**Kick-off: towable firewood processor with a discharge conveyor**

Farmers and small firewood dealers still saw, split and load by hand, or tie up a tractor to do it. We want a machine that one person tows to the wood stack and runs alone. It carries its own engine, takes in a log, saws off a billet, splits it and lifts the pieces onto a heap or a trailer.

**Work**
- Logs up to 340 mm thick and 130 kg. Billets set anywhere from 200 to 500 mm.
- Logs of 220 mm and up come out as quarters of like size in one pass.
- At least 150 kN at the splitting edge. Out and back without load in under 15 s.
- Wood must fall over a trailer side 1.5 m high.
- The operator's hands must be clear of the splitting zone whenever wood is being pushed through.

**Towing and space**
- Under 750 kg, so that it needs no brakes. It tows on a 2 in ball.
- It uses the wheel our dealers stock: 4.80-8, four studs on a 100 mm circle, rated at 340 kg.
- Set up for work, it takes no more than 7 m by 1.5 m. One person folds it for the road without the engine running.
- It stands outdoors all year, in rain and sawdust.

**Making it**
- 400 a year. Factory cost under 7,000 euros, engine and hydraulics included.
- We are a steel fabricator and buy in our hydraulics. Our press brake bends up to 2,500 mm and our lathe takes 500 mm. There is no money for press tools or castings.

**Design reasoning**

**What the wood asks for**

A green billet at the brief's limits, 340 mm thick and 500 mm long, weighs about 41 kg at 900 kg/m³. I take 400 N as the load on the discharge belt. Logs are crooked and swell at the butt, so I size the saw and trough for 380 mm. The last piece of a log is whatever is left over, so the trough takes 610 mm and such a piece needs no extra cut. For the feed I take a 150 kg log, 1,500 N.

**One line, not two**

The log can be sawn beside the splitting trough or above it. The trough is 478 mm wide outside. The machine is 1,355 mm wide from saw handle to winch crank, and a second trough alongside would make it 1,833 mm, well over 1.5 m. So the saw sits above, and the billet drops straight into the V in front of the ram. The feed belt, saw, ram and discharge belt follow one another along a single beam.

Four drives are spread over several metres, one of them on a swinging arm. Shafts and belts from the engine would need a clutch for each. The ram needs oil anyway, so oil drives everything.

**The ram and its pump**

A bought cylinder of 101.6 mm bore gives 8,107 mm² × 21.9 MPa = 178 kN. The retracted pusher stands 10 mm behind the saw cut and 655 mm from the splitting edge. A 640 mm stroke leaves 15 mm, and the next billet pushes the last one clear.

Out and back takes 9.4 L. At 20 L/min that is 28 s, which fails the 15 s target. At 45 L/min it is 12.5 s, but 45 L/min at 219 bar is 16 kW, and a 14 hp engine gives 10. A two-stage pump settles it: 45 L/min up to 45 bar, then 20 L/min, which is 7.3 kW at full pressure. A small rear section of 8 L/min runs either conveyor while the ram or saw works.

**Beam and wedge**

The wedge has to move up and down for different logs. A rolled I-section has its web exactly where the wedge's shank must pass. I weld a box from S355 plate instead: a 180 × 12 mm top flange, two 6 mm webs and a 120 × 8 mm bottom flange, with the 25 mm shank between the webs. The worst section is just behind the wedge, where a 27 mm slot cuts the top flange. With a 380 mm log the force acts 297 mm above the section's centroid: 178 kN over 4,840 mm² gives 37 MPa, and bending adds 160. About 200 MPa is under S355's yield of 355, but the slot's corners are square and have welds beside them. The corners must be rounded and the fatigue life worked out before release.

The wedge itself is worse off. The force acts up to 217 mm above the beam, on a shank 25 × 130 mm: 178 kN × 217 mm / 70,400 mm³ = 549 MPa. S355 would bend. Wear steel of 450 HB yields at about 1,100 MPa and also keeps its edge. Fatigue at the shank's cut edges still needs its own sum.

A plain blade would need two passes for quarters, so two wings are welded on. In the V, the centre of a log rises with its thickness. A hand lever with five notches lifts the wedge by 122 mm, which puts the wings at the centre of logs from about 190 to 380 mm.

**Cutting and holding**

A circular blade that cuts 340 mm from one side must be more than 700 mm across, with a guard to match. A 457 mm chainsaw bar on a pivot does it with bought parts. It cuts from 207 to 622 mm off the pivot, and a 380 mm log lies from 228 to 608. A 5 cm³ motor at 20 L/min turns at 4,000 rpm. A cam on the saw's shaft opens the oil valve as the handle comes down and lets it close when the saw is back up, so the chain stands still at rest. A spring lifts the bar back under its guard.

A toothed gripper holds the log against the table's left guide. The length stop slides on a rail and is set by a screw. A moving log hits it well off the rail and twists the bracket, which is why that bracket is 15 mm thick while its neighbour is 10.

**Hands**

A cage over the trough need not open for every billet, as the log comes in endwise and the billet drops inside it. As drawn there is none, and the ram's forward oil passes through a second valve. Both levers must be held, and they stand 270 mm apart.

**Getting over the trailer side**

The belt runs on 3,200 mm centres at 30 degrees, so the top drum's centre is 252 + 1,600 = 1,852 mm up. At 20 degrees the same rise takes 4,680 mm centres and the machine grows to 7.9 m. The belt is 250 mm wide with cleats, in a trough that flares to 458 mm. At 8 L/min a 200 cm³ motor turns at 40 rpm, so the belt moves at 0.27 m/s and clears a billet in about 12 s, roughly one ram cycle.

The trough is 2,991 mm long, more than the press brake takes. I split it into 1,646 and 1,345 mm, and the joint is also the fold for the road. Unfolded and winched up, the conveyor would stand about 3.6 m high. A lift cylinder would need another valve and more hoses, so the cost target chooses a hand winch with a load brake. The rope runs round two pulleys on the shaft that the conveyor's leg hangs from.

**Making 400 a year**

Plates are laser cut. Troughs, guards and the oil tank are bent from sheet, with one thickness per piece and holes clear of the bends. Frames are sawn from stock tube. Large weldments are powder coated, drums and small parts zinc plated. The leg and the lower trough's side tubes have drain holes. Shafts stay under 500 mm for the lathe; the longest is 490. Pins that carry the ram are 29.7 mm in 42CrMo4: 178 kN over two sections of 693 mm² is 128 MPa in shear. Bending governs: 178 kN × 83 mm / 8 / 2,570 mm³ is about 720 MPa, close to the yield of about 750 when quenched and tempered. Either their fatigue life is proved or the cylinder needs thicker pins. Engine, pump, valves, motors, cylinder, winch, bearings, wheels, belts, bar and chain are bought on standard mounting faces.

Assembly starts with the welded and coated beam, trough, axle, drawbar and tank. Then come the wedge lift, wheels and both stands, followed by cylinder, pusher and wedge, and then engine, pump and valves. The guard, saw, gripper and stop go on next, then the feed conveyor and table. The gantry and winch follow, and the discharge conveyor is pinned on last. The discharge belt is laced and the hoses are filled at the end.

**Check against the brief**

- Log 340 mm: met, 380 mm passes. Billets 200 to 500 mm: met, the stop sets 155 to 610.
- Log 130 kg: to be tested. I estimate 245 MPa in the stop's bracket with a 150 kg log.
- Quarters from 220 mm up: to be tested. The notches are about 31 mm apart, so the wings are within 16 mm of the log's centre. But the ram stops 60 to 100 mm short of the wings' edges, so tough wood may part only when the next billet pushes it on. If it does, the wings must move toward the ram.
- 150 kN at the edge: to be tested. Pressure times area gives 178 kN, and I expect about 165 after friction.
- Under 15 s: met by calculation, 12.5 s.
- Trailer side 1.5 m: met with the leg standing. There is 1.74 m under the top drum, and 1.58 m at 250 mm behind it, measured to the cleats.
- Hands clear: missed. The operator's hands are away only while there is one on each lever. An elbow on one of them would defeat it, and without a cage nothing stops a second person reaching in. A cage must enclose the trough from the saw's guard to beyond arm's reach of the wedge, with a door and, where the conveyor folds, a tail end that swings away, either of which stops the ram when opened. How that end clears the folding conveyor, and how it and the door cut off the ram's oil, has still to be worked out. The left wheel has nearly 40 kg to spare for the cage. The model that follows has neither this cage nor the winch lock, lever catch and coupler warning named below, and all four must be in before its release.
- 750 kg: about 610 kg with oil by my estimate, to be weighed once the cage is on. The left wheel should carry about 300 of its 340 kg.
- 2 in ball and stock wheel: met in fit, with a 2 in coupler and four studs on 100 mm. The wheel's load waits for the weighing.
- 7 m by 1.5 m: met, 6.3 by 1.36 m with the saw handle up. Its full swing sweeps 1.49 m, with almost nothing to spare, so the handle's drawing must limit its reach.
- One person folds it: to be tested. The winch lifts the lower trough, but the upper one is folded by hand. The force and reach for that have to be worked out, and a spring or a pull rope added if they are too much for one.
- Outdoors: to be tested, for rust, wet electrics and sawdust packing round the ram and wedge.
- Cost: not costed. The hand winch, bought hydraulics and absence of press tools serve it, but purchase prices and shop hours at 400 a year must be added up against the 7,000 euros.

Two more weak spots remain. With the leg winched off the ground, a 400 N billet at the top of the belt pulls with about 1,380 Nm about the axle, against some 1,050 Nm holding the drawbar down. Wood may be carried only with the leg standing or the machine hitched. So the tail has a second stand 522 mm behind the axle, where the machine's 610 kg add about 3,100 Nm to the hold. It is made of the front stand's parts and folds toward the tail, away from the wedge. Its feet hang 6 mm off level ground, so they swing down without the jack. But nothing yet makes the operator lower it. The winch needs a lock that frees it only when this stand is down and holds the stand there until the road pin is in, and the link between the three has to be worked out. Left down for the road, its feet would drag, so a warning at the coupler must tell the driver to fold it. And in the lowest notch the wedge linkage is 36 mm off the ground, so it must be raised for the road. A catch must keep the conveyor's road pin out until the lever stands in the top notch, and how the lever works it has to be worked out too.

design.py (build123d, millimetres) builds the pieces and their assembly, and ends with product, the parts list, where each made piece names the folder of its shop programs. Its other words: bodies: what moves as one, the first standing still; joins: how the copies of a body hold; joints: a tree, each at 0 in the pose drawn; stops: copies that meet at the end of a range; couples: gears, screws, belts and cables; followers: pushed along until they touch; springs: their two ends; cables: drawn only; order: each copy with the way it comes from, and how far; show: about six seconds of the product at work; bends: pressed aside as the other moves; limbs: a latch, tab or flap that bends as part of its piece; carries: the load of its use; yearly: how many are made in a year; spec: the ratings, loads, sizes and flows of such a product. Part 1 of 4:

FILE: design.py
"""Towable firewood processor: feed belt, pivoting chain saw, ram and wedge, and a winched discharge conveyor."""
import math
from functools import cache

from build123d import *


X, Y, Z = Vector(1, 0, 0), Vector(0, 1, 0), Vector(0, 0, 1)
SIDES = (-1, 1)  # left, right


def polar(r, angle, at=(0, 0)):
    return at[0] + r * math.cos(math.radians(angle)), at[1] + r * math.sin(math.radians(angle))


def tan(angle):
    return math.tan(math.radians(angle))


# ---- Sizes. Conveyors: s runs up the belt from the drive drum, n stands square to it
INCLINE, LIFT, DRUM_Z, CENTRES = 30, 51, 252, 3200
FEED_Y, FEED_Z, FEED_CENTRES = 1520, 700, 1000
BELT_W, BELT_T, CLEATS, CLEAT_H, GRAIN, SAG = 250, 5, 13, 28, 10.5, 22
DRUM_R, DRUM_L, DRUM_WALL, DISC_X = 65, 270, 3, 120
SHEET, PLATE, HEAVY, THICK, STOUT = 2, 6, 8, 10, 12
BED_X, RIM_N, RIM_X, LIP, FLARE = 130, 145, 229, 22, 45
TROUGH_START, JOINT_S, TROUGH_SHORT = 94, 1740, 115
RIB_S, PAD_S = (TROUGH_START + 3, 760, JOINT_S - 3, JOINT_S + 3, 2414), (JOINT_S + 6, 2417)
FEED_RIB_S = (143, 683)
RIB_HOLES = [(159, 63), (208, 112)]
HOPPER_S, HOPPER_PITCH, HOPPER_ROWS = 315, 155, (40, 85)
HINGE_X, HINGE_N = 218, 167  # inner face of the lower lugs
STRINGER, STRINGER_WALL, STRINGER_X, STRINGER_N = 40, 1.5, 120, 43
YOKE_X, YOKE_N, CARRIER_BACK, ANCHOR_BACK = 158, 62, 85, 160
PIN_S, PIN_N, PIN_D, EYE_R, FIXING_X = 10, 160, 20, 25, 165  # the base pin lies under the chute's lip, so that the hand-over is the same at every lift
TAIL_BOARD_N = (DRUM_R + BELT_T + CLEAT_H + 5, PIN_N - PIN_D / 2 - 4)
MOTOR_HOLES, MOTOR_PILOT, MOTOR_PORTS = [(-53.2, 0), (53.2, 0)], 82.5, (52, 99)  # SAE A flange
FLANGE_205, FLANGE_204 = [(-49.5, 0), (49.5, 0)], [(a * 32, b * 32) for a in SIDES for b in SIDES]  # UCFL205, UCF204
HUB_X, HUB_D, HUB_L, SHAFT_D, JOURNAL_D, JOURNAL_L, IDLER_L = -142, 45, 70, 25, 20, 45, 386
LEG_S, LEG_TUBE, LEG_X, LEG_TOP, CROSSBAR_Z, FOOT_L = 1595, 30, 170, 33, 812, 500
LEG_SHAFT_L, SLEEVE_D, SLEEVE_L, PULLEY_X, PULLEY_D, PULLEY_W, BUSH_D = 490, 28, 59, 223, 70, 10, 18
PULLEY_TILT, SLEEVE_FLAT, PULLEY_SHOULDER, SHAFT_BOSS_D, SHAFT_BOSS_L = 41, 12, 6, 35, 30  # the pulleys lie in the rope's mean plane
STAY_S, LEG_FOLD, ROAD_LIFT, ROAD_LOCK, LUG_H = 1035, 40, 47, (800, 112), 28  # leg stay and road lock
LOCK_PIN_D, LOCK_HOLE, LEG_GRIP, ROAD_GRIP, STAND_GRIP = 10, 10.5, 20, 35, 70  # ball lock pins
# Beam and splitter
BEAM_Y0, BEAM_Y1, BEAM_Z, BED, TOP_T, TOP_X, BOTTOM_X, WEB_X = 260, 2250, 240, 430, 12, 90, 60, 35
SIDE_X0, SIDE_Z0, SIDE_X, SIDE_T, SIDE_TOP, SIDE_SLOPE, EAR_TOP, SIDE_RIB_Y = 54, 459, 235, 4, 735, 30, 900, (420, 590, 810)
CHUTE_X, CHUTE_T, CHUTE_SLOPE, CHUTE_WING, CHUTE_Y = 129, 3, 40, 100, (12, 52)  # y of the lip, and of the wings' ends
WEDGE_Y0, WEDGE_Y1, EDGE_Y, EDGE_Z0, WEDGE_T, WEDGE_TOP, WEDGE_BEVEL, SEAT_T, THROAT_R = 335, 465, 505, 330, 25, 730, 17, 50, 30
WING_Z, WING_T, WING_BEVEL, WING_EDGE, LAND = 535, 15, 15, [(160, WEDGE_Y1 - 45), (WEDGE_T / 2, WEDGE_Y1 - 5)], 0.5
RAM_Z, FACE_Y, ROD_EYE_Y, BASE_EYE_Y, STROKE, RAM_PIN_D, CHEEK_X, SHOE_T = 525, 1160, 1235, 2105, 640, 29.7, 33.5, 20
GIB_L, GIB_W, GIB_H, GIB_X, GIB_STEP, GIB_BORE, GIB_HOLES = 165, 55, 30, 124, (22, 13), 17.5, [(34, y) for y in (40, 82.5, 125)]
TABLE_Z, TABLE_Y, TABLE_BOLTS = 768, (1180, 1335, 1445), [(1205, 712), (1310, 712)]
GUIDE_X, GUIDE_W, GUIDE_KNEE, RAMP, RAMP_L = 79, 125, 1420, 20, 135  # a log of 380 touches the table and both guides
# Wedge lift
LIFT_Y, LIFT_Z, LIFT_PIN, LIFT_PIN_D, LIFT_ARM_X, LIFT_LUG_X = 760, 210, (430, 65), 25, 64, 55
LEVER_X, LEVER_T, LEVER_W, LEVER_LEAN, LEVER_SPLAY, LEVER_SWING, NOTCHES, NOTCH_R = 105, 10, 30, 32, 80.5, 20, 5, 505
NOTCH_BOLTS, STUB_D, STUB_L, GRIP_L = [(-70, -25), (70, -25)], 20, 135, 96
# Running gear
AXLE_Y, AXLE, AXLE_WALL, AXLE_L, TYRE_R, TYRE_W, TRACK_X, AXLE_BOLTS = 820, 60, 4, 592, 210, 124, 408, (212, 244)
STUDS = [polar(50, 45 + 90 * k) for k in range(4)]  # 4 on 100 mm, M12 x 1.5, with 60 degree cone seats
MUDGUARD_X, MUDGUARD_W, MUDGUARD_Z, MUDGUARD_BOLTS = 320, 130, 470, [(415, -15), (415, 15)]
DRAWBAR, DRAWBAR_Y0, DRAWBAR_Y1, JACK_Y, JACK_BOLTS, COUPLER_BOLTS = 70, 2100, 3230, 2950, (-42, 42), (-110, -40)
STAND_Y, STAND_BOLT_Z, STAND_FORK_Z, STAND_SLOPE, STAND_X, STAND_GAP, STAND_LOCK, STAND_HEAD = 2170, 205, 112, 30, 209, 52, 40, 20
TAIL_Y, TAIL_GAP = 298, 6  # the tail stand folds away from the wedge, and its feet swing clear of the ground
# Power
ENGINE_X, ENGINE_Y, CRANK_H, ENGINE_HOLES = -200, 2400, 133, [(x, y) for x in (-45, -148) for y in (-98, 98)]
BELL_L, BELL_HOLES, SAE_AA = 140, [polar(63.5, 45 + 90 * k) for k in range(4)], [(0, -41.3), (0, 41.3)]
BATTERY_Y, BATTERY, STRAP_BOLTS, TERMINALS, FUSE_T = 2730, (87, 175, 155), (-112, 112), [(-30, -70), (-30, 70)], 4
PUMP_L, DEFLECTOR_Y, DEFLECTOR_BOLTS = 190, (2290, 2670), [(y, FEED_Z + RIM_N - LIP + 7) for y in (2305, 2347, 2389)]
PAD_T, PAD_SQUEEZED = 3, 2.4
TANK_X1, TANK_Y0, TANK_Y1, TANK_Z0, TANK_PORT, LID_AT = 232, 1430, 2090, 175, (146, 215), (168, 2005)
WALL_PORTS, TOP_PORT, DRAIN_AT, PORT_HOLE, SOCKET_HOLE, PORT_L, BOSS_L = [(1850, 208), (1750, 208)], (195, 1480), (146, 1480), 24, 44, 16, 12
LID_HOLES = [(x, y) for x in (-42, 42) for y in (-58, 0, 58)]
SHELF_X, VALVE_Y, VALVE_Z, VALVE_HOLES, BUTTON_AT = 153, (1620, 1750, 1890), 490, [(-23, 0), (23, 0)], (60, 1320)  # ram, feed and safety valve: the ram takes two hands
# Saw, guard, gripper and length stop
PIVOT, SAW_Y, SAW_REST, SAW_SWING, SAW_SHAFT_D = (-400, 836), 1150, 62, 67, 22
MOTOR_AT, SAW_MOTOR_L, BAR_CENTRES, SPROCKET_R, NOSE_R, BAR_T = (95, -18), 135, 494, 36, 28, 5  # for a chain of 72 links
BAR_BOLTS, BAR_PAD, DOG_AT, DOG_D, DOG_TRAVEL = [(64, 0), (88, 0)], (48, -32, 102, 14), (70, -19), 12, (-4, 10)  # from the sprocket's centre
GUARD_Y0, GUARD_Y1, GUARD_R, GUARD_LEAN = 1040, 1340, 250, 78
GUARD = [(343, 736), (343, 1100), (158, 1420), (-430 + 660 / tan(GUARD_LEAN), 1420), (-430, 760)]
GUARD_BOLTS = {-1: [(280, 790), (280, 900)], 1: [(298, 770), (298, 890)]}
COVER_Y, COVER_BOLT_Y, COVER_FOOT_Z, COVER_HUMP, COVER_LAP = (GUARD_Y0 + 3, GUARD_Y1 - 3), (1070, 1310), 598, 27, (285, 320)
HOSE_Y, HOSE_SLOT_W, HOSE_SLOTS = 1275, 50, [(225, 255), (150, 225)]  # the saw's hoses swing in these, up the cover's back and up its floor
FLANGE_BOLTS, FLANGE_T, BLOCK, BLOCK_L, CAM_Y = [(-15, 20), (15, 20)], 10, 40, 60, 1380
CAM_R, CAM_RISE, SLOT_R, PEG_D, PEG_L, SAW_PEG, HORN = 60, 6, 44, 22, 40, -40, polar(98, 45)
SAW_VALVE_X, SAW_VALVE_Z, FLOW_VALVE_AT, SAW_PORTS = -310, 695, (1389, 636), (-22, 22)
HANDLE_D, HANDLE_WALL, HANDLE_R, HANDLE_RUNS = 28, 4, 70, [(664, 133), (369, 57), (480, 0), (230, 35)]  # length, direction
HANDLE_SKEW = 9  # about its first run, to pass the hand on the gripper
OILER_Y, OILER, OILER_BOLTS = 1140, (100, 70, 220), [(-68, 110), (68, 110)]
GRIPPER_AT, GRIPPER_SWING, GRIPPER_TAIL, GRIPPER_STUB, GRIPPER_LEAN = (290, 712), 50, polar(62, -25), (58, 265), 61
SAW_SPRING, GRIPPER_SPRING, HOOK = (46, 5.5, 41, 290, 330), (24, 3.2, 62, 230, 270), 15  # outside diameter, wire, coils, free and fitted length
SAW_SPRING_WAY, GRIPPER_SPRING_WAY, GRIPPER_PEG, EAR_R = 79, 251, 110, 12
RAIL_AT, RAIL_Y, RAIL_BRACKET_T, BILLET, SLIDER_L, SLIDER_NOSE = (285, 832), 435, 15, 610, 110, 30
# Gantry and winch
POST, POST_X, POST_Z0, POST_Z1, POST_BOLTS, WINCH_BOLTS, CRANK_AT, CRANK_R = 40, 278, 715, 1370, (745, 870), [(0, -100), (0, 100)], (68, 60), 130
WINCH_RATIO = LIFT / (50 * 360)  # 50 turns of the crank wind in 1.87 m of rope
CLIP_WIRE, CLIP_HOLE, CLIP_GAP, PLAY, END_PLAY = 3.5, 4, 2, 1, 0.5
GROOVE_30, GROOVE_20 = (28.6, 1.6), (19, 1.3)  # DIN 471: diameter, width
SPACER_D, VENT, ROPE_HOLE_S, ROPE_EYE = 18, 5, 38, (-24, 30)
DRAIN, DRAIN_S = 8, 15  # rain leaves the tubes whose lower ends are welded shut
KEY_W, KEY_DEPTH = 8, 3.3  # DIN 6885

# ---- Sizes that follow from these
RAM_CLIP_X, BASE_CLIP_X, LIFT_CLIP_X = CHEEK_X + 7.5 + END_PLAY, FIXING_X + HEAVY / 2 + END_PLAY, -LIFT_LUG_X - 5 - CLIP_GAP
WEB_Z0, WEB_Z1 = BEAM_Z + HEAVY, BED - TOP_T
DRAWBAR_TOP = WEB_Z0 + DRAWBAR
STOP_Y = SAW_Y - BILLET
WEDGE_EDGE = [(EDGE_Y, EDGE_Z0), (EDGE_Y, WEDGE_TOP)]
ARM_Y = SAW_Y + BAR_T / 2 + 12
HUB_Y = (ARM_Y - BLOCK_L, CAM_Y + HEAVY / 2)
SAW_SHAFT_Y = GUARD_Y0 - 36
FRONT, REAR, RAIL_ROOT = GUARD_Y0 - THICK, GUARD_Y1 + THICK, GUARD_Y0 - RAIL_BRACKET_T
BRACKET_Y = (FRONT + THICK / 2, REAR - THICK / 2)
GRIPPER_SHOULDER, BUSH_L, WASHER_T = CAM_Y - PULLEY_W / 2 - REAR, PULLEY_W + 0.4, 2.5
FLARE_FOOT = (BED_X + SHEET * tan(FLARE / 2), DRUM_R - SHEET)
SIDE_OUT, SIDE_KNEE = SIDE_X + SIDE_T, SIDE_Z0 + (SIDE_X - SIDE_X0) * tan(SIDE_SLOPE)
SAW_HOOK, GRIPPER_HOOK = (PIVOT[0] + HORN[0], PIVOT[1] + HORN[1]), (GRIPPER_AT[0] + GRIPPER_TAIL[0], GRIPPER_AT[1] + GRIPPER_TAIL[1])
HOOKS = [(SAW_HOOK, SAW_SPRING_WAY, SAW_SPRING[-1]), (GRIPPER_HOOK, GRIPPER_SPRING_WAY, GRIPPER_SPRING[-1])]
LEVER_KNEE = polar(305, 43, (LEVER_X, 100))
LEVER_END = polar(305, LEVER_SPLAY, LEVER_KNEE)
HANDLE_PATH = [polar(BLOCK / 2, HANDLE_RUNS[0][1])]
for run in HANDLE_RUNS:
    HANDLE_PATH.append(polar(*run, HANDLE_PATH[-1]))


# ---- Places. Flat plates are drawn in XY about their middle plane
def seat(at, way, x=None):
    return Plane(Vector(at), z_dir=way, x_dir=x).location


def across(y, side=1):
    """A plate drawn in x, z stands at y; on the left it is turned over."""
    return seat((0, y, 0), -side * Y, side * X)


def along(x):
    """A plate drawn in y, z stands at x."""
    return seat((x, 0, 0), X, Y)


def at_xz(point, y):
    return Vector(point[0], y, point[1])


def way_xz(angle):
    return at_xz(polar(1, angle), 0)


def on_guard(up, out=0):
    """A point x, z measured along the guard's left edge and out from it."""
    return polar(out, GUARD_LEAN + 90, polar(up, GUARD_LEAN, GUARD[-1]))


def swung(point, pivot, angle):
    """Where a point comes to lie when it turns about x."""
    return pivot + (point - pivot).rotate(Axis.X, angle)


def facing(side):
    return Rot(0, 0, 90 - 90 * side)


def behind(grip):
    """From a bolt's head to its nut."""
    return Pos(0, 0, -grip) * Rot(180, 0, 0)


def spots(place, points, z=0):
    return [place * Pos(*point, z) for point in points]


CONVEYOR = Pos(0, 0, DRUM_Z) * Rot(-INCLINE, 0, 0)  # its y is -s, its z is n
FEED = Pos(0, FEED_Y, FEED_Z) * Rot(0, 0, 180)
DRIVES = [CONVEYOR, Pos(0, FEED_Y, FEED_Z)]
IDLERS = [CONVEYOR * Pos(0, -CENTRES, 0), FEED * Pos(0, -FEED_CENTRES, 0)]
BASE_PIN = (CONVEYOR * Pos(0, -PIN_S, PIN_N)).position
REST_PEG = (Pos(BASE_PIN) * Rot(-INCLINE - LIFT, 0, 0) * Pos(0, PIN_S - RIB_S[1], RIM_N - PIN_N + PEG_D / 2)).position  # meets the rim over a rib, beyond the reach of the folding trough
LEG_SHAFT = CONVEYOR * Pos(0, -LEG_S, STRINGER_N) * Rot(PULLEY_TILT, 0, 0)  # its z runs along the pulley bolts
LEG_PIN = LEG_SHAFT.position
LUG_X = STRINGER_X + (STRINGER - HEAVY) / 2
STAY_LUGS = [CONVEYOR * Pos(0, -STAY_S, STRINGER_N - STRINGER / 2 - LUG_H) * along(LUG_X) * Rot(0, 0, 180),  # under the stringer
             Pos(0, LEG_PIN.Y + LEG_TUBE / 2 + LUG_H, CROSSBAR_Z) * along(LUG_X) * Rot(0, 0, -90),  # behind the crossbar
             CONVEYOR * Pos(0, -ROAD_LOCK[0], ROAD_LOCK[1]) * along(RIM_X + HEAVY / 2) * Rot(0, 0, 180)]  # on the trough's lip
STAY_EYE, STAY_END, ROAD_EYE = (lug.position for lug in STAY_LUGS)
STAY_BUSH = seat(STAY_EYE + (HEAVY / 2 + BUSH_L + PULLEY_SHOULDER) * X, -X)
ROAD_HOLE = swung(ROAD_EYE, BASE_PIN, -ROAD_LIFT)
STAND_PIVOT = Vector(0, STAND_Y, STAND_BOLT_Z)
LEG_LOCK, ROAD_PIN = seat(STAY_END + (HEAVY + BUSH_L / 2) * X, X), seat((POST_X - POST / 2, ROAD_HOLE.Y, ROAD_HOLE.Z), X)
STAND_PIN = seat(STAND_PIVOT + (STAND_GAP / 2 + PLATE, 0, -STAND_LOCK), X)
TAIL = Pos(0, TAIL_Y + STAND_Y, 0) * Rot(0, 0, 180)  # turns the front stand's places round to the tail
STANDS, STAND_FEET = [Pos(0, 0, 0), TAIL], [Pos(0, 0, 0), Pos(0, 0, TAIL_GAP) * TAIL]
SHAFT_BOSS_X = STRINGER_X - (STRINGER + SHAFT_BOSS_L) / 2
MOTORS = [d * seat((-YOKE_X, 0, 0), -X, Y) for d in DRIVES]
DRIVE_BEARINGS = [d * seat((YOKE_X, 0, 0), X, Y) for d in DRIVES]
IDLER_BEARINGS = [i * seat((side * YOKE_X, 0, 0), side * X, side * Z) for i in IDLERS for side in SIDES]
FLARES = [CONVEYOR * seat((side * BED_X, 0, DRUM_R), (-side, 0, 1), (side, 0, 1)) for side in SIDES]  # x up the flare, y is -s on the right
NIPPLES = [b * seat((0, 42, 17), Y) for b in IDLER_BEARINGS]
GUIDES = [seat((side * GUIDE_X, 0, TABLE_Z), (-side, 0, 1), (side, 0, 1)) for side in SIDES]  # x up the slope
PULLEYS = [LEG_SHAFT * Pos(side * PULLEY_X, 0, SLEEVE_FLAT) for side in SIDES]
HINGE_BUSHES = [CONVEYOR * seat((side * (HINGE_X - BUSH_L - PULLEY_SHOULDER), -JOINT_S, HINGE_N), side * X) for side in SIDES]
WHEELS = [seat((side * TRACK_X, AXLE_Y, TYRE_R), side * X, Z) for side in SIDES]
MUDGUARDS = [Pos(0, AXLE_Y, 0) * facing(side) for side in SIDES]
LEVER = Pos(0, LIFT_Y, LIFT_Z) * Rot(LEVER_LEAN, 0, 0)
NOTCH_PLATE = Pos(0, LIFT_Y, LIFT_Z) * Rot(LEVER_LEAN - LEVER_SWING / 2, 0, 0) * Pos(0, 0, NOTCH_R)
SAW = Pos(at_xz(PIVOT, 0)) * Rot(0, -SAW_REST, 0)  # its x runs along the bar
SAW_HEAD = SAW * Pos(at_xz(MOTOR_AT, 0))
SAW_MOTOR = SAW_HEAD * seat((0, ARM_Y + HEAVY, 0), Y, X)
BAR, PAD = SAW_HEAD * across(SAW_Y), SAW_HEAD * across(ARM_Y - STOUT / 2)
SAW_HUBS = [seat(at_xz(PIVOT, y), Y, way_xz(HANDLE_RUNS[0][1] + 90)) for y in HUB_Y]
SAW_FLANGES = [Pos(at_xz(PIVOT, 0)) * across(y, side) for y, side in ((FRONT - FLANGE_T / 2, 1), (REAR + FLANGE_T / 2, -1))]
COLLARS = [f * Pos(0, 0, FLANGE_T / 2 + 0.3) * Rot(0, 0, 180 * k) for k, f in enumerate(SAW_FLANGES)]
HANDLE = Pos(at_xz(PIVOT, 0)) * across(HUB_Y[1] + BLOCK_L - 18) * Location((0, 0, 0), (*polar(1, HANDLE_RUNS[0][1]), 0), HANDLE_SKEW)
SAW_GRIP = HANDLE * seat((*HANDLE_PATH[-1], 0), (*polar(1, HANDLE_RUNS[-1][1]), 0))
GRIPPER = Pos(at_xz(GRIPPER_AT, 0)) * across(CAM_Y)
GRIPPER_BUSH = seat(at_xz(GRIPPER_AT, REAR), Y)
STUBS = [LEVER * seat(at_xz(polar(LEVER_T / 2, LEVER_SPLAY - 90, LEVER_END), 0), way_xz(LEVER_SPLAY)), GRIPPER * seat((*GRIPPER_STUB, 0), (*polar(1, GRIPPER_LEAN), 0))]
SPRINGS = [seat(at_xz(polar(HOOK, way, eye), CAM_Y), way_xz(way), way_xz(way - 90)) for eye, way, _ in HOOKS]
SPRING_POSTS = [seat(at_xz(polar(HOOK + length + 6.5, way, eye), REAR), Y) for eye, way, length in HOOKS]
COVER_TOPS = [seat(at_xz(on_guard(sum(COVER_LAP) / 2), y), way_xz(GUARD_LEAN + 90)) for y in COVER_BOLT_Y]
COVER_FEET = [seat((-SIDE_OUT - BOSS_L, y, COVER_FOOT_Z), -X) for y in COVER_BOLT_Y]
HOSE_HOLE, OIL_HOLE = at_xz(on_guard(sum(HOSE_SLOTS[0]) / 2), HOSE_Y), at_xz(on_guard(205), OILER_Y - 15)
OILER_PLATE = seat(at_xz(on_guard(328), OILER_Y), way_xz(GUARD_LEAN + 90), -Y)  # its y runs up the guard
OILER_TANK = OILER_PLATE * seat((0, 6, 3 + OILER[1] / 2), Y, X)
SAW_VALVE = seat((SAW_VALVE_X, CAM_Y, SAW_VALVE_Z), -X, Z)
FLOW_VALVE = seat((SAW_VALVE_X, *FLOW_VALVE_AT), -X, Y)
LEVER_VALVES = [seat((SHELF_X + PLATE / 2, y, VALVE_Z), X, Z) for y in VALVE_Y]
BUTTON = seat(at_xz(BUTTON_AT, GUARD_Y1), Y, X)
ENGINE = Pos(ENGINE_X, ENGINE_Y, DRAWBAR_TOP + CRANK_H)
BELL = ENGINE * seat((0, 0, 0), X, Y)
PUMP = BELL * Pos(0, 0, BELL_L)
BATTERY_TOP = Pos(0, BATTERY_Y, DRAWBAR_TOP + BATTERY[2])
LID = Pos(*LID_AT, WEB_Z1 + STOUT + 1.7 + PLATE / 2)

# Outer faces of the port bosses: front end, two on the wall, floor, and both ends of the oiler; and of the large sockets: rear end, top and lid
PORTS = [p * Pos(0, 0, PORT_L) for p in (
    seat(at_xz(TANK_PORT, TANK_Y0), -Y, X), *[seat((BOTTOM_X, *at), -X) for at in WALL_PORTS], seat((*DRAIN_AT, TANK_Z0), -Z),
    OILER_TANK * Pos(0, 0, OILER[2] + PLATE), OILER_TANK * behind(PLATE))]
SOCKETS = [p * Pos(0, 0, PORT_L) for p in (seat(at_xz(TANK_PORT, TANK_Y1), Y, X), Pos(*TOP_PORT, WEB_Z1), LID * Pos(0, 0, PLATE / 2))]
FRONT_PORT, SAW_RETURN, RELIEF_RETURN, DRAIN_PORT, OILER_PORT, TAP_PORT = PORTS
SUCTION_PORT, FILTER_PORT, LID_PORT = SOCKETS
ELBOWS = [*[MOTORS[0] * seat((0, 42, z), Y, (-1, 0, 1)) for z in MOTOR_PORTS],
          *[SAW_VALVE * seat((x, 0, 133), Z, (-1, k, 0)) for x, k in zip(SAW_PORTS, (0, 1.5))], FRONT_PORT * Rot(0, 0, 180)]
WINCH = Pos(POST_X, BEAM_Y0 - POST / 2, POST_Z1 + POST + HEAVY)
SLIDER = Pos(RAIL_AT[0] + 1, STOP_Y, RAIL_AT[1] - 1)
KNOB = seat((RAIL_AT[0] + 15, STOP_Y + SLIDER_NOSE / 2, RAIL_AT[1] - 1), X)

THREAD_BOSSES = [KNOB * Pos(0, 0, 6), *[Pos(0, BATTERY_Y + y, DRAWBAR_TOP) for y in STRAP_BOLTS],
                 *[s * Pos(0, 0, -BOSS_L) for s in COVER_FEET], *[s * behind(SHEET) for s in COVER_TOPS]]
CHAIN_EYE = Pos(0, 3050, WEB_Z0) * along(0) * Rot(0, 0, 180)
JACK = Pos(-DRAWBAR / 2, JACK_Y, 0)
RAM_CLIPS = [seat((side * RAM_CLIP_X, y, RAM_Z), side * X, Z) for y in (ROD_EYE_Y, BASE_EYE_Y) for side in SIDES]

# Bolts: thread, length, the seats of their heads, and the grip up to a lock nut
# A grip of None is a tapped hole; the thread-locking compound in these is not listed as a join
BOLTS = {
    "Axle": (10, 25, [m * Pos(x, 0, BEAM_Z + 4) for m in MUDGUARDS for x in AXLE_BOLTS], None),
    "Mudguard": (8, 20, [s for m in MUDGUARDS for s in spots(m, MUDGUARD_BOLTS, MUDGUARD_Z)], 6),
    "Coupler": (12, 100, [seat((DRAWBAR / 2 + 3, DRAWBAR_Y1 + y, DRAWBAR_TOP - DRAWBAR / 2), X) for y in COUPLER_BOLTS], DRAWBAR + 6),
    "Jack": (12, 100, [seat((DRAWBAR / 2, JACK_Y + y, DRAWBAR_TOP - DRAWBAR / 2), X) for y in JACK_BOLTS], DRAWBAR + 6),
    "Stand": (12, 90, [t * seat(STAND_PIVOT - (STAND_GAP / 2 + PLATE) * X, -X) for t in STANDS], STAND_GAP + 2 * PLATE),
    "Gib": (16, 50, [seat((side * (GIB_X - GIB_W + x), FACE_Y + y, BED - GIB_H), -Z) for side in SIDES for x, y in GIB_HOLES], None),
    "Table": (10, 25, [seat((side * SIDE_OUT, *at), side * X) for side in SIDES for at in TABLE_BOLTS], SIDE_T + PLATE),
    "Notch": (8, 20, [NOTCH_PLATE * seat((SIDE_X, y, z), -X) for y, z in NOTCH_BOLTS], 8),
    "Engine": (10, 35, spots(ENGINE, ENGINE_HOLES, 15 - CRANK_H), 19),
    "Bell": (8, 25, spots(BELL, BELL_HOLES, 10), None),
    "Pump": (8, 20, spots(PUMP, SAE_AA, 10), None),
    "Strap": (10, 12, [b * Pos(0, 0, BOSS_L + SHEET) for b in THREAD_BOSSES[1:3]], None),
    "Terminal": (6, 10, [BATTERY_TOP * Pos(*at, 8 + t) for at, t in zip(TERMINALS, (0, FUSE_T))], None),
    "Lid": (6, 16, spots(LID, LID_HOLES, PLATE / 2), None),
    "Valve": (8, 20, [s * behind(PLATE) for v in (SAW_VALVE, FLOW_VALVE, *LEVER_VALVES) for s in spots(v, VALVE_HOLES)], None),
    "Button": (8, 16, [s * behind(SHEET) for s in spots(BUTTON, VALVE_HOLES)], None),
    "Cover": (10, 16, [s * Pos(0, 0, SHEET) for s in COVER_FEET + COVER_TOPS], None),
    "Deflector": (6, 16, [seat((-RIM_X - SHEET, *at), -X) for at in DEFLECTOR_BOLTS], 2 * SHEET),
    "Guard": (8, 25, [seat((side * x, y, z), way) for side, y, way in ((-1, FRONT, -Y), (-1, REAR, Y), (1, REAR, Y)) for x, z in GUARD_BOLTS[side]], THICK + SHEET),
    "Bracket": (8, 30, [seat(at_xz(at, RAIL_ROOT), -Y) for at in GUARD_BOLTS[1]], RAIL_BRACKET_T + SHEET),
    "Oiler": (8, 16, spots(OILER_PLATE, OILER_BOLTS, 3), 5),
    "Flange": (6, 16, [s for f in SAW_FLANGES for s in spots(f, FLANGE_BOLTS, FLANGE_T / 2)], None),
    "Hub": (10, 55, [h * seat((BLOCK / 2, 0, BLOCK_L / 2), X) for h in SAW_HUBS], BLOCK),
    "Saw motor": (8, 20, [s * behind(HEAVY) for s in spots(SAW_MOTOR, SAE_AA)], None),
    "Bar": (8, 25, spots(BAR, BAR_BOLTS, BAR_T / 2 + 5), None),
    "Chain": (6, 40, [PAD * seat((BAR_PAD[2], DOG_AT[1], 0), X)], None),
    "Sprocket": (6, 16, [BAR * Pos(0, 0, 4.6)], None),
    "Gripper": (10, 65, [GRIPPER_BUSH * Pos(0, 0, GRIPPER_SHOULDER + BUSH_L + WASHER_T)], THICK + GRIPPER_SHOULDER + BUSH_L + WASHER_T),
    "Rail": (8, 45, [Pos(RAIL_AT[0], STOP_Y + SLIDER_NOSE - SLIDER_L - 6.5, RAIL_AT[1] + 15)], 30),
    "Post": (10, 25, [seat((side * POST_X, BEAM_Y0 + STOUT, z), Y) for z in POST_BOLTS for side in SIDES], None),
    "Winch": (10, 25, spots(WINCH, WINCH_BOLTS, 3), 3 + HEAVY),
    "Motor": (12, 35, [s for m in MOTORS for s in spots(m, MOTOR_HOLES, 13)], 19),
    "Drive": (12, 40, [s for b in DRIVE_BEARINGS for s in spots(b, FLANGE_205, 13 + WASHER_T)], 19 + WASHER_T),
    "Idler": (10, 30, [s for b in IDLER_BEARINGS for s in spots(b, FLANGE_204, 11)], 17),
    "Tension": (12, 140, [i * seat((side * STRINGER_X, CARRIER_BACK - PLATE, 0), -Y, X) for i in IDLERS for side in SIDES], ANCHOR_BACK - CARRIER_BACK + PLATE + THICK / 2),
    "Joint": (10, 30, [CONVEYOR * seat((side * x, PLATE - JOINT_S, n), Y) for side in SIDES for x, n in RIB_HOLES], 2 * PLATE),
    "Hinge": (10, 40, [b * Pos(0, 0, PULLEY_SHOULDER + BUSH_L + PLATE) for b in HINGE_BUSHES], PULLEY_SHOULDER + BUSH_L + PLATE),
    "Prop": (10, 35, [FEED * seat((side * RIB_HOLES[0][0], -s - PLATE / 2 - STOUT, RIB_HOLES[0][1]), -Y) for s in FEED_RIB_S for side in SIDES], PLATE + STOUT),
    "Stay": (10, 40, [STAY_BUSH * behind(0)], PULLEY_SHOULDER + BUSH_L + HEAVY),
    "Pulley": (10, 65, [p * behind(SLEEVE_D / 2 + SLEEVE_FLAT) for p in PULLEYS], SLEEVE_D / 2 + SLEEVE_FLAT + PULLEY_SHOULDER + BUSH_L + WASHER_T + SHEET),
    "Shaft": (8, 35, [LEG_SHAFT * Pos(SHAFT_BOSS_X, 0, 0) * behind(SHAFT_BOSS_D / 2)], None),
    "Hopper": (10, 20, [f * Pos(a, -side * (HOPPER_S + k * HOPPER_PITCH), SHEET) for side, f in zip(SIDES, FLARES) for a in HOPPER_ROWS for k in (-1, 0, 1)], 2 * SHEET),
}
SOCKET_HEADS = ("Hopper", "Chain")
BOLT_CLASS = {"Gib": " class 10.9"}  # the others are 8.8
TENSION_NUTS = [s * behind(PLATE) for s in BOLTS["Tension"][2]] + [s * Pos(0, 0, THICK - BOLTS["Tension"][3]) for s in BOLTS["Tension"][2]]
DRIVE_WASHERS = [s * Pos(0, 0, -WASHER_T) for s in BOLTS["Drive"][2]]
DRAWBAR_BOLTS = [s.position.Y for s in BOLTS["Jack"][2] + BOLTS["Coupler"][2]]
WHEEL_NUTS = [s for w in WHEELS for s in spots(w, STUDS, 2)]
SET_SCREWS = [*[b * seat((0, SHAFT_D / 2 + 6, 31.5), Y) for b in DRIVE_BEARINGS], *[b * seat((0, -JOURNAL_D / 2 - 6, 29.5), -Y) for b in IDLER_BEARINGS],
              *[c * seat((SAW_SHAFT_D / 2 + 6, 0, 7), X) for c in COLLARS]]


# ---- Sketch and stock features
def outline(corners):
    """A polygon; a third number rounds its corner."""
    with BuildSketch() as s:
        Polygon(*[c[:2] for c in corners], align=None)
        for x, y, r in (c for c in corners if len(c) == 3):
            fillet(s.vertices().sort_by_distance((x, y, 0))[0], r)
    return s.sketch


def rect(x0, y0, x1, y1, *r):
    return [(x0, y0, *r), (x1, y0, *r), (x1, y1, *r), (x0, y1, *r)]


def mirrored(half):
    return [*half, *[(-x, *rest) for x, *rest in reversed(half)]]


def hull(*circles):
    """The outline of a band round circles (x, y, r), listed anticlockwise."""
    with BuildSketch() as s:
        corners = []
        for (x, y, r), (u, v, q) in zip(circles, circles[1:] + circles[:1]):
            out = math.degrees(math.atan2(v - y, u - x) - math.acos((r - q) / math.hypot(u - x, v - y)))
            corners += [polar(r, out, (x, y)), polar(q, out, (u, v))]
        with BuildLine():
            for k, (x, y, r) in enumerate(circles):
                line = Line(corners[2 * k], corners[2 * k + 1])
                TangentArc(corners[2 * k + 1], corners[(2 * k + 2) % len(corners)], tangent=line % 1)
        make_face()
    return s.sketch


def strip(t, r, line):
    """The section of bent sheet: t thick to the left of the line, with inside radius r."""
    points = [Vector(p) for p in line]
    normals = [(b - a).normalized().rotate(Axis.Z, 90) for a, b in zip(points, points[1:])]
    near, far = [], []
    for p, a, b in zip(points, normals[:1] + normals, normals + normals[-1:]):
        q, turn = p + (a + b) * (t / (1 + a.dot(b))), round(a.cross(b).Z, 6)
        near.append((p.X, p.Y, r + t * (turn > 0)) if turn else (p.X, p.Y))
        far.append((q.X, q.Y, r + t * (turn < 0)) if turn else (q.X, q.Y))
    return outline(near + far[::-1])


def holes(d, points):
    with Locations(*points):
        Circle(d / 2, mode=Mode.SUBTRACT)


def drill(d, points, plane=Plane.XY, depth=2000, both=True):
    with BuildSketch(plane) as s:
        with Locations(*points):
            Circle(d / 2)
    extrude(s.sketch, amount=depth, both=both, mode=Mode.SUBTRACT)


def pad(shape, z0, z1, plane=Plane.XY, mode=Mode.ADD):
    """Extrudes a sketch or a list of corners from z0 to z1 off the plane."""
    extrude(plane.offset(z0) * (outline(shape) if isinstance(shape, list) else shape), amount=z1 - z0, dir=plane.z_dir, mode=mode)


def boss(d, z0, z1, at=(0, 0), plane=Plane.XY, mode=Mode.ADD):
    add(Solid.make_cylinder(d / 2, z1 - z0, plane.offset(z0).shift_origin(plane.from_local_coords((*at, z0)))), mode=mode)


def plate(t, shape, bores={}, windows=()):
    with BuildPart() as p:
        with BuildSketch():
            add(outline(shape) if isinstance(shape, list) else shape)
            for d, points in bores.items():
                holes(d, points)
            for window in windows:
                add(outline(window) if isinstance(window, list) else window, mode=Mode.SUBTRACT)
        extrude(amount=t / 2, both=True)
    return p.part


def tube(w, wall, length, through=(), one_wall=(), h=None):
    """Square tube along z, drilled along x at (z, diameter)."""
    with BuildPart() as p:
        with BuildSketch():
            RectangleRounded(w, h or w, 1.5 * wall)
            RectangleRounded(w - 2 * wall, (h or w) - 2 * wall, wall / 2, mode=Mode.SUBTRACT)
        extrude(amount=length)
        for z, d in (*through, *one_wall):
            drill(d, [(0, z)], Plane.YZ, both=(z, d) in through)
    return p.part


def turned(profile, through=()):
    """Revolves corners (r, z) about z, and drills along x at (z, diameter)."""
    with BuildPart() as p:
        with BuildSketch(Plane.XZ):
            add(outline(profile))
        revolve(axis=Axis.Z)
        for z, d in through:
            drill(d, [(0, z)], Plane.YZ)
    return p.part


def rod(d, length, through=(), bore=0):
    return turned(rect(bore / 2, 0, d / 2, length), through)


def arc_slot(start, sweep):
    """A peg runs in it with play at its sides, and meets its ends."""
    half = abs(sweep) / 2 - math.degrees(0.9 * PLAY / SLOT_R)
    with BuildSketch() as s:
        SlotArc(Edge.make_three_point_arc(*[polar(SLOT_R, start + sweep / 2 + k * half) for k in (-1, 0, 1)]), PEG_D + 2 * PLAY)
    return s.sketch


def keyed(d, key, z0, z1, play=0, mode=Mode.ADD):
    """A shaft with its parallel key along +x, or the bore for it."""
    boss(d + play, z0, z1, mode=mode)
    pad(rect(0, -(key + play) / 2, d / 2 + 0.375 * key + 3 * play, (key + play) / 2), z0, z1, mode=mode)


# ---- Beam and splitting trough
SIDE_OUT_KNEE = SIDE_KNEE - SIDE_T * tan(45 - SIDE_SLOPE / 2)
# Every rib and bracket reaches round the pusher's shoe and gib to carry the sloping side
CRADLE = [(80, WEB_Z0 + 2), (WEB_X + PLATE, WEB_Z0 + 2), (WEB_X + PLATE, 382), (GIB_X + 9, 382, 5), (GIB_X + 9, BED + SHOE_T + 6, 5), (80, BED + SHOE_T + 6),
          (80, SIDE_OUT_KNEE - (SIDE_OUT - 80) * tan(SIDE_SLOPE)), (SIDE_OUT, SIDE_OUT_KNEE)]


def wedge_slot(front):
    return rect(-WEDGE_T / 2 - PLAY, WEDGE_Y0 - PLAY, WEDGE_T / 2 + PLAY, front + PLAY)


def make_top_flange():
    return plate(TOP_T, rect(-TOP_X, BEAM_Y0, TOP_X, BEAM_Y1), windows=[wedge_slot(EDGE_Y + 4)])


def make_bottom_flange():
    return plate(HEAVY, rect(-BOTTOM_X, BEAM_Y0, BOTTOM_X, BEAM_Y1), windows=[wedge_slot(WEDGE_Y1)])


def make_web():
    return plate(PLATE, rect(BEAM_Y0, WEB_Z0, BEAM_Y1, WEB_Z1))


def make_wedge_seat():
    with BuildPart() as p:
        pad(rect(-WEB_X, -SEAT_T / 2, WEB_X, SEAT_T / 2), 0, WEB_Z1 - WEB_Z0)
    return p.part


def make_tail_plate():
    return plate(HEAVY, mirrored([(60, BEAM_Z), (180, 320, 20), (180, BED - CHUTE_T, 8)]))


def make_fixing_plate():
    y, z = BASE_PIN.Y, BASE_PIN.Z
    top = BED + (FIXING_X - HEAVY / 2 - CHUTE_X) * tan(CHUTE_SLOPE) - CHUTE_T / math.cos(math.radians(CHUTE_SLOPE))  # it carries the chute's wing
    corners = [(BEAM_Y0 - HEAVY, 330), (BEAM_Y0 - HEAVY, top), (y - EYE_R, top, 5), (y - EYE_R, z - EYE_R, 20)]
    return plate(HEAVY, corners, {PIN_D + 0.5: [(y, z)]})


def make_anchor_lug():
    y = BASE_EYE_Y
    return plate(15, [(y - 145, BED), (y + 135, BED), (y + 135, BED + 25), (y + 40, RAM_Z + 48, 40), (y - 40, RAM_Z + 48, 25), (y - 40, BED + 32, 15), (y - 145, BED + 20)], {30.5: [(y, RAM_Z)]})


def make_cradle():
    ear = [(SIDE_OUT, EAR_TOP), (POST_X + POST / 2, EAR_TOP, 10), (POST_X + POST / 2, POST_Z0), (262, 660, 40), (262, 500, 40), (185, 355, 40)]
    return plate(STOUT, CRADLE + ear, {12: [(POST_X, z) for z in POST_BOLTS]})


def make_side_rib():
    return plate(PLATE, CRADLE + [(SIDE_OUT, 520, 10), (175, 360, 40)])

def make_saw_bracket():
    x, z = -PIVOT[0], PIVOT[1]
    mast = [(SIDE_OUT, 740), (250, 755), (250, 1270, 15), (284, 1270, 15), (325, 900), (335, z - 22, 15)]
    eye = [(x - 24, z - 4, 5), (x - 24, z + 30, 8), (x + 24, z + 30, 8), (x + 24, z - 8, 15), (330, 750, 40), (316, 690, 30), (262, 620, 40), (262, 470, 40), (190, 350, 40)]
    return plate(THICK, CRADLE + mast + eye, {24: [(x, z)], 9: GUARD_BOLTS[-1], 6: [(x + a, z + b) for a, b in FLANGE_BOLTS]})


def guard_bracket(t, inner, neck, bores):
    """The ear rises along the inner corners, and comes down to a neck beside the trough's knee."""
    return plate(t, CRADLE + inner + [(318, 910, 10), (318, 670, 20), (neck, 600, 40), (264, 400, 20), (190, 340, 40)], {9: GUARD_BOLTS[1], **bores})


def make_guard_bracket():
    return guard_bracket(THICK, [(SIDE_OUT, SIDE_TOP), (262, 770), (262, 910, 10)], 264, {11: [GRIPPER_AT]})


def make_rail_bracket():  # carries the guard and the stop rail, which twists it when a log runs against the stop
    return guard_bracket(RAIL_BRACKET_T, [(SIDE_OUT, 910, 10)], 282, {})

def trough_side(side):
    """The two sides form a V that centres the billet; the pusher's neck runs in the gap between them."""
    line = [(side * SIDE_X, EAR_TOP), (side * SIDE_X, SIDE_KNEE), (side * SIDE_X0, SIDE_Z0)]
    with BuildPart() as p:
        pad(strip(SIDE_T, 8, line[::side]), -REAR, -BEAM_Y0, Plane.XZ)
        pad([(BEAM_Y0 + 40, EAR_TOP), (BEAM_Y0 + 140, SIDE_TOP), (REAR, SIDE_TOP), (REAR, EAR_TOP)], -300, 300, Plane.YZ, Mode.SUBTRACT)
        drill(11, TABLE_BOLTS, Plane.YZ)
        if side > 0:
            drill(9, [(s.position.Y, s.position.Z) for s in BOLTS["Notch"][2]], Plane.YZ)
        else:
            drill(11, [(y, COVER_FOOT_Z) for y in COVER_BOLT_Y], Plane.YZ)
    return p.part


def make_left_trough_side():
    return trough_side(-1)


def make_right_trough_side():
    return trough_side(1)


def make_chute():
    lip, end = CHUTE_Y
    with BuildPart() as p:
        pad(strip(CHUTE_T, 3, mirrored([polar(CHUTE_WING, CHUTE_SLOPE, (CHUTE_X, BED)), (CHUTE_X, BED)])), -BEAM_Y0, -end, Plane.XZ)
        pad(mirrored([(CHUTE_X - 12, end), (CHUTE_X - 12, lip, 10)]), BED - CHUTE_T, BED)
    return p.part


def make_table():
    with BuildPart() as p:
        pad(strip(PLATE, 8, mirrored([(SIDE_X, 690), (SIDE_X, TABLE_Z)])), -TABLE_Y[1], -TABLE_Y[0], Plane.XZ)
        pad(mirrored([(150, TABLE_Y[1]), (150, TABLE_Y[2], 20)]), TABLE_Z - PLATE, TABLE_Z)
        drill(11, TABLE_BOLTS, Plane.YZ)
    return p.part


def log_guide(side):
    """It stands on the table at 45 degrees, and its ramp leads the log in. The gripper, which swings through the right one, presses the log against the left."""
    knee = (side * GUIDE_KNEE, 0)
    end = polar(side * RAMP_L, -side * RAMP, knee)
    ramp = Plane((0, *knee), x_dir=X, z_dir=(0, *polar(1, 90 - side * RAMP)))
    with BuildPart() as p:
        pad(strip(PLATE, 12, [end, knee, (side * TABLE_Y[0], 0)][::side]), PLATE, GUIDE_W, Plane.YZ)
        pad(rect(0, side * (GUIDE_KNEE - 10), 12, side * (GUIDE_KNEE + RAMP_L)), -100, 10, mode=Mode.SUBTRACT)
        pad([(12, side * 10), (66, side * RAMP_L), (12, side * RAMP_L)], -10, 10, ramp, Mode.SUBTRACT)  # clears the feed belt
        if side > 0:
            pad(rect(45, CAM_Y - 10, GUIDE_W + 10, CAM_Y + 10, 5), -10, 10, mode=Mode.SUBTRACT)
    return p.part


def make_left_log_guide():
    return log_guide(-1)


def make_right_log_guide():
    return log_guide(1)


def make_guide_gusset():
    foot = GUIDE_X + PLATE * math.sqrt(2)
    return plate(PLATE, [(foot + 8, TABLE_Z), (146, TABLE_Z), (146, TABLE_Z + 146 - foot), (foot + 8, TABLE_Z + 8)])


def make_feed_prop():
    x, z = RIB_HOLES[0][0], FEED_Z + RIB_HOLES[0][1]
    half = [(64, 592, 20), (64, BED), (TOP_X, BED), (185, 600, 30), (185, z + 18, 8), (162, z + 22), (142, z + 2), (142, 622, 10)]
    return plate(STOUT, mirrored(half), {11: [(-x, z), (x, z)]})


def make_peg():
    return rod(PEG_D, PEG_L)


# ---- Ram and wedge
def make_pusher_shoe():
    return plate(SHOE_T, rect(-GIB_X, 0, GIB_X, GIB_L, 5), {16: [(side * (GIB_X - GIB_W + x), y) for side in SIDES for x, y in GIB_HOLES]})


def make_pusher_face():
    return plate(20, mirrored([(SIDE_X0 - 6, BED + SHOE_T), (SIDE_X0 - 6, SIDE_Z0 + 2), (110, SIDE_Z0 + 6 + (110 - SIDE_X0) * tan(SIDE_SLOPE)), (110, 650, 40)]))


def make_pusher_cheek():
    y = FACE_Y + 20
    return plate(15, [(y, BED + SHOE_T), (y + 120, BED + SHOE_T), (y + 105, RAM_Z + 35, 40), (y, 635)], {30.5: [(ROD_EYE_Y, RAM_Z)]})


def make_gib():
    with BuildPart() as p:
        pad(rect(0, 0, GIB_W, GIB_L), -GIB_H, 0)
        pad(rect(0, 0, GIB_STEP[0], GIB_L), -GIB_STEP[1], 0, mode=Mode.SUBTRACT)
        drill(GIB_BORE, GIB_HOLES)
    return p.part


def pin_end(d, grip, root, groove):
    """Corners (r, z) of half a pin, with a circlip's groove beyond its grip."""
    r, end = d / 2, grip + groove + 5
    return [(r, grip), (root / 2, grip), (root / 2, grip + groove), (r, grip + groove), (r, end - 1), (r - 1, end), (0, end)]


def both_ends(end):
    return turned(end + [(r, -z) for r, z in reversed(end)])


RAM_PIN_END, BASE_PIN_END = pin_end(RAM_PIN_D, RAM_CLIP_X, *GROOVE_30), pin_end(PIN_D, BASE_CLIP_X, *GROOVE_20)


def make_ram_pin():
    return both_ends(RAM_PIN_END)


def bevel(a, b, angle):
    """Takes both faces of a plate down to the edge from a to b."""
    way = (Vector(b) - Vector(a)).normalized()
    for face in SIDES:
        ground = [(-5, face * (LAND - 5 * tan(angle))), (100, face * (LAND + 100 * tan(angle))), (-5, face * 50)]
        pad(ground, -400, 800, Plane((*a, 0), x_dir=Z.cross(way), z_dir=way), Mode.SUBTRACT)


def make_wedge(bevelled=True):
    foot = LIFT_PIN[1] + LIFT_PIN_D / 2
    with BuildPart() as p:
        pad([(WEDGE_Y0, foot, 5), (WEDGE_Y1, foot, 5), (WEDGE_Y1, EDGE_Z0, THROAT_R), *WEDGE_EDGE, (WEDGE_Y0 + 75, WEDGE_TOP, 20), (WEDGE_Y0, 580, 60)], -WEDGE_T / 2, WEDGE_T / 2)
        if bevelled:
            bevel(*WEDGE_EDGE, WEDGE_BEVEL)
    return p.part


def make_wing(bevelled=True):
    with BuildPart() as p:
        pad([*WING_EDGE, (WEDGE_T / 2, WEDGE_Y0 + 8), (WING_EDGE[0][0], WEDGE_Y0 + 25, 10)], -WING_T / 2, WING_T / 2)
        if bevelled:
            bevel(*WING_EDGE, WING_BEVEL)
    return p.part


def make_lift_lug():
    return plate(10, [(-45, BEAM_Z - LIFT_Z), (-22, -26, 18), (22, -26, 18), (22, BEAM_Z - LIFT_Z)], {PIN_D + 0.5: [(0, 0)]})


def make_lift_shaft():
    return rod(PIN_D, LEVER_X - LIFT_CLIP_X + 10, [(10, CLIP_HOLE)])


def make_lift_arm():
    return plate(PLATE, hull((LIFT_Y, LIFT_Z, 25), (*LIFT_PIN, 22)), {PIN_D + 0.3: [(LIFT_Y, LIFT_Z)], LIFT_PIN_D + 0.3: [LIFT_PIN]})


def make_lift_pin():
    return rod(LIFT_PIN_D, 97)


def make_lift_socket():
    return tube(LEG_TUBE, 2, 70)


def make_wedge_lever():
    with BuildPart() as p:
        pad(strip(LEVER_T, 40, [LEVER_END, LEVER_KNEE, (LEVER_X, 100), (LEVER_X, -20)]), -LEVER_W / 2, LEVER_W / 2, Plane.XZ)
    return p.part


def make_lever_stub():
    return rod(STUB_D, STUB_L)


def make_notch_plate():
    rows = [NOTCH_R * tan(LEVER_SWING * (k / (NOTCHES - 1) - 0.5)) for k in range(NOTCHES)]
    with BuildPart() as p:
        pad(strip(4, 4, [(130, 2), (-130, 2), (-130, -36)]), 255, 380, Plane.YZ)
        pad(strip(4, 4, [(260, 2), (SIDE_OUT, 2), (SIDE_OUT, -42)]), -130, 115, Plane.XZ)
        pad(rect(370, rows[0], 380, rows[-1]), -2, 2, mode=Mode.SUBTRACT)
        for y in rows:
            pad(rect(360, y - LEVER_W / 2 - 1, 380, y + LEVER_W / 2 + 1), -2, 2, mode=Mode.SUBTRACT)
        drill(9, NOTCH_BOLTS, Plane.YZ)
    return p.part


# ---- Running gear
def make_axle():
    return tube(AXLE, AXLE_WALL, AXLE_L, one_wall=[(AXLE_L / 2 + side * x, 11) for side in SIDES for x in AXLE_BOLTS])


def make_mudguard_stay():
    top = MUDGUARD_Z - SHEET - 4
    with BuildPart() as p:
        pad(strip(4, 8, [(195, BEAM_Z), (MUDGUARD_X + 4, BEAM_Z), (MUDGUARD_X + 4, top), (435, top)]), -30, 30, Plane.XZ)
        drill(11, [(x, 0) for x in AXLE_BOLTS])
        drill(9, MUDGUARD_BOLTS)
    return p.part


def make_mudguard():
    line, edge = mirrored([(255, 341), (150, MUDGUARD_Z)]), MUDGUARD_X + MUDGUARD_W
    with BuildPart() as p:
        pad(strip(SHEET, 3, line), MUDGUARD_X, edge - 4, Plane.YZ)
        for a, b in zip(line, line[1:]):  # a skirt on each panel
            start, end = Vector(0, *a), Vector(0, *b)
            panel = Plane(start, x_dir=X, z_dir=end - start)
            pad(strip(SHEET, 3, [polar(22, -50, (edge, 0)), (edge, 0), (edge - 10, 0)]), 10 * (a != line[0]), (end - start).length - 10 * (b != line[-1]), panel)
        drill(9, MUDGUARD_BOLTS)
    return p.part


def make_drawbar():
    with BuildPart() as p:
        add(tube(DRAWBAR, 4, DRAWBAR_Y1 - DRAWBAR_Y0, [(y - DRAWBAR_Y0, SPACER_D) for y in DRAWBAR_BOLTS]))
        drill(11, [(0, BATTERY_Y + y - DRAWBAR_Y0) for y in STRAP_BOLTS], Plane.XZ, both=False)
    return p.part


def make_drawbar_sleeve():
    return rod(SPACER_D, DRAWBAR, bore=13)


def make_stand_socket():  # one cheek; the pin locks the stand down, or swung up under the drawbar or behind the beam
    top, out = BEAM_Z - STAND_BOLT_Z, STAND_LOCK + 18
    return plate(PLATE, [(-28, top), (out, top), (out, -14, 10), (14, -out, 10), (-28, -out, 10)], {13: [(0, 0)], LOCK_HOLE: [(0, -STAND_LOCK), (STAND_LOCK, 0)]})


def make_stand_post():
    return tube(50, 3, 142, [(STAND_HEAD, SPACER_D + 0.5), (STAND_HEAD + STAND_LOCK, LOCK_HOLE)])


def make_stand_sleeve():
    return rod(SPACER_D, STAND_GAP, bore=13)


STAND_LEG_L = (STAND_FORK_Z - PLATE) / math.sin(math.radians(STAND_SLOPE))


def make_stand_leg():
    with BuildPart() as p:
        with Locations((0, 0, -50)):
            add(tube(40, 2, STAND_LEG_L + 100, one_wall=[(STAND_LEG_L / 2 + 50, VENT)]))
        split(bisect_by=Plane((0, 0, 0), z_dir=(-tan(STAND_SLOPE), 0, 1)))
        split(bisect_by=Plane((0, 0, STAND_LEG_L), z_dir=(-tan(90 - STAND_SLOPE), 0, -1)))
    return p.part


def make_stand_foot():
    return plate(PLATE, rect(-48, -40, 48, 40, 10))


# ---- Tank and engine mount
LID_OUTLINE, LID_OPENING = rect(-54, -70, 54, 70, 10), rect(-30, -46, 30, 46, 10)


def make_tank_shell():
    with BuildPart() as p:
        pad(strip(3, 3, [(BOTTOM_X, TANK_Z0), (TANK_X1, TANK_Z0), (TANK_X1, WEB_Z1 - PLATE)]), -TANK_Y1, -TANK_Y0, Plane.XZ)
        drill(PORT_HOLE, [DRAIN_AT])
    return p.part


def make_tank_wall():
    return plate(3, rect(TANK_Y0, TANK_Z0 + 3, TANK_Y1, WEB_Z1 - PLATE), {PORT_HOLE: WALL_PORTS})


def tank_end(hole):
    x0, x1, z0, z1 = BOTTOM_X + 3, TANK_X1 - 3, TANK_Z0 + 3, WEB_Z1 - PLATE
    return plate(PLATE, [(x0, z0), (x1, z0, 3), (x1, z1), (x0, z1)], {hole: [TANK_PORT]})


def make_tank_end():
    return tank_end(PORT_HOLE)


def make_suction_end():
    return tank_end(SOCKET_HOLE)


def make_tank_top():
    x, y = LID_AT
    return plate(PLATE, rect(BOTTOM_X, TANK_Y0, TANK_X1, TANK_Y1), {SOCKET_HOLE: [TOP_PORT]}, [[(x + a, y + b, r) for a, b, r in LID_OPENING]])


def make_tank_flange():  # seal-welded inside and out; the tank's top closes its tapped holes
    return plate(STOUT, LID_OUTLINE, {6: LID_HOLES}, [LID_OPENING])


def make_tank_lid():
    return plate(PLATE, LID_OUTLINE, {6.6: LID_HOLES, SOCKET_HOLE: [(0, 0)]})


def make_gasket():
    return plate(2, LID_OUTLINE, {6.6: LID_HOLES}, [LID_OPENING])


def make_port_boss():  # M22 x 1.5
    return rod(35, PORT_L, bore=22)


def make_thread_boss():  # M10
    return rod(SPACER_D, BOSS_L, bore=10)


def make_valve_shelf():
    y0, y1 = VALVE_Y[0] - 30, VALVE_Y[-1] + 30
    return plate(PLATE, [(y0, WEB_Z1), (y1, WEB_Z1), (y1, 530, 10), (y0, 530, 10)], {9: [(y, VALVE_Z + z) for y in VALVE_Y for z, _ in VALVE_HOLES]})


def make_valve_plate():
    bores = [(s.position.Y, s.position.Z) for s in BOLTS["Valve"][2][:4]]
    slots = [Pos(*at) * SlotOverall(13, 9, rotation=90) for at in bores[:2]]  # the saw valve is set to its cam in these
    return plate(PLATE, [(REAR, 618), (1429, 618, 8), (1429, 735, 20), (REAR, 765)], {9: bores[2:]}, slots)
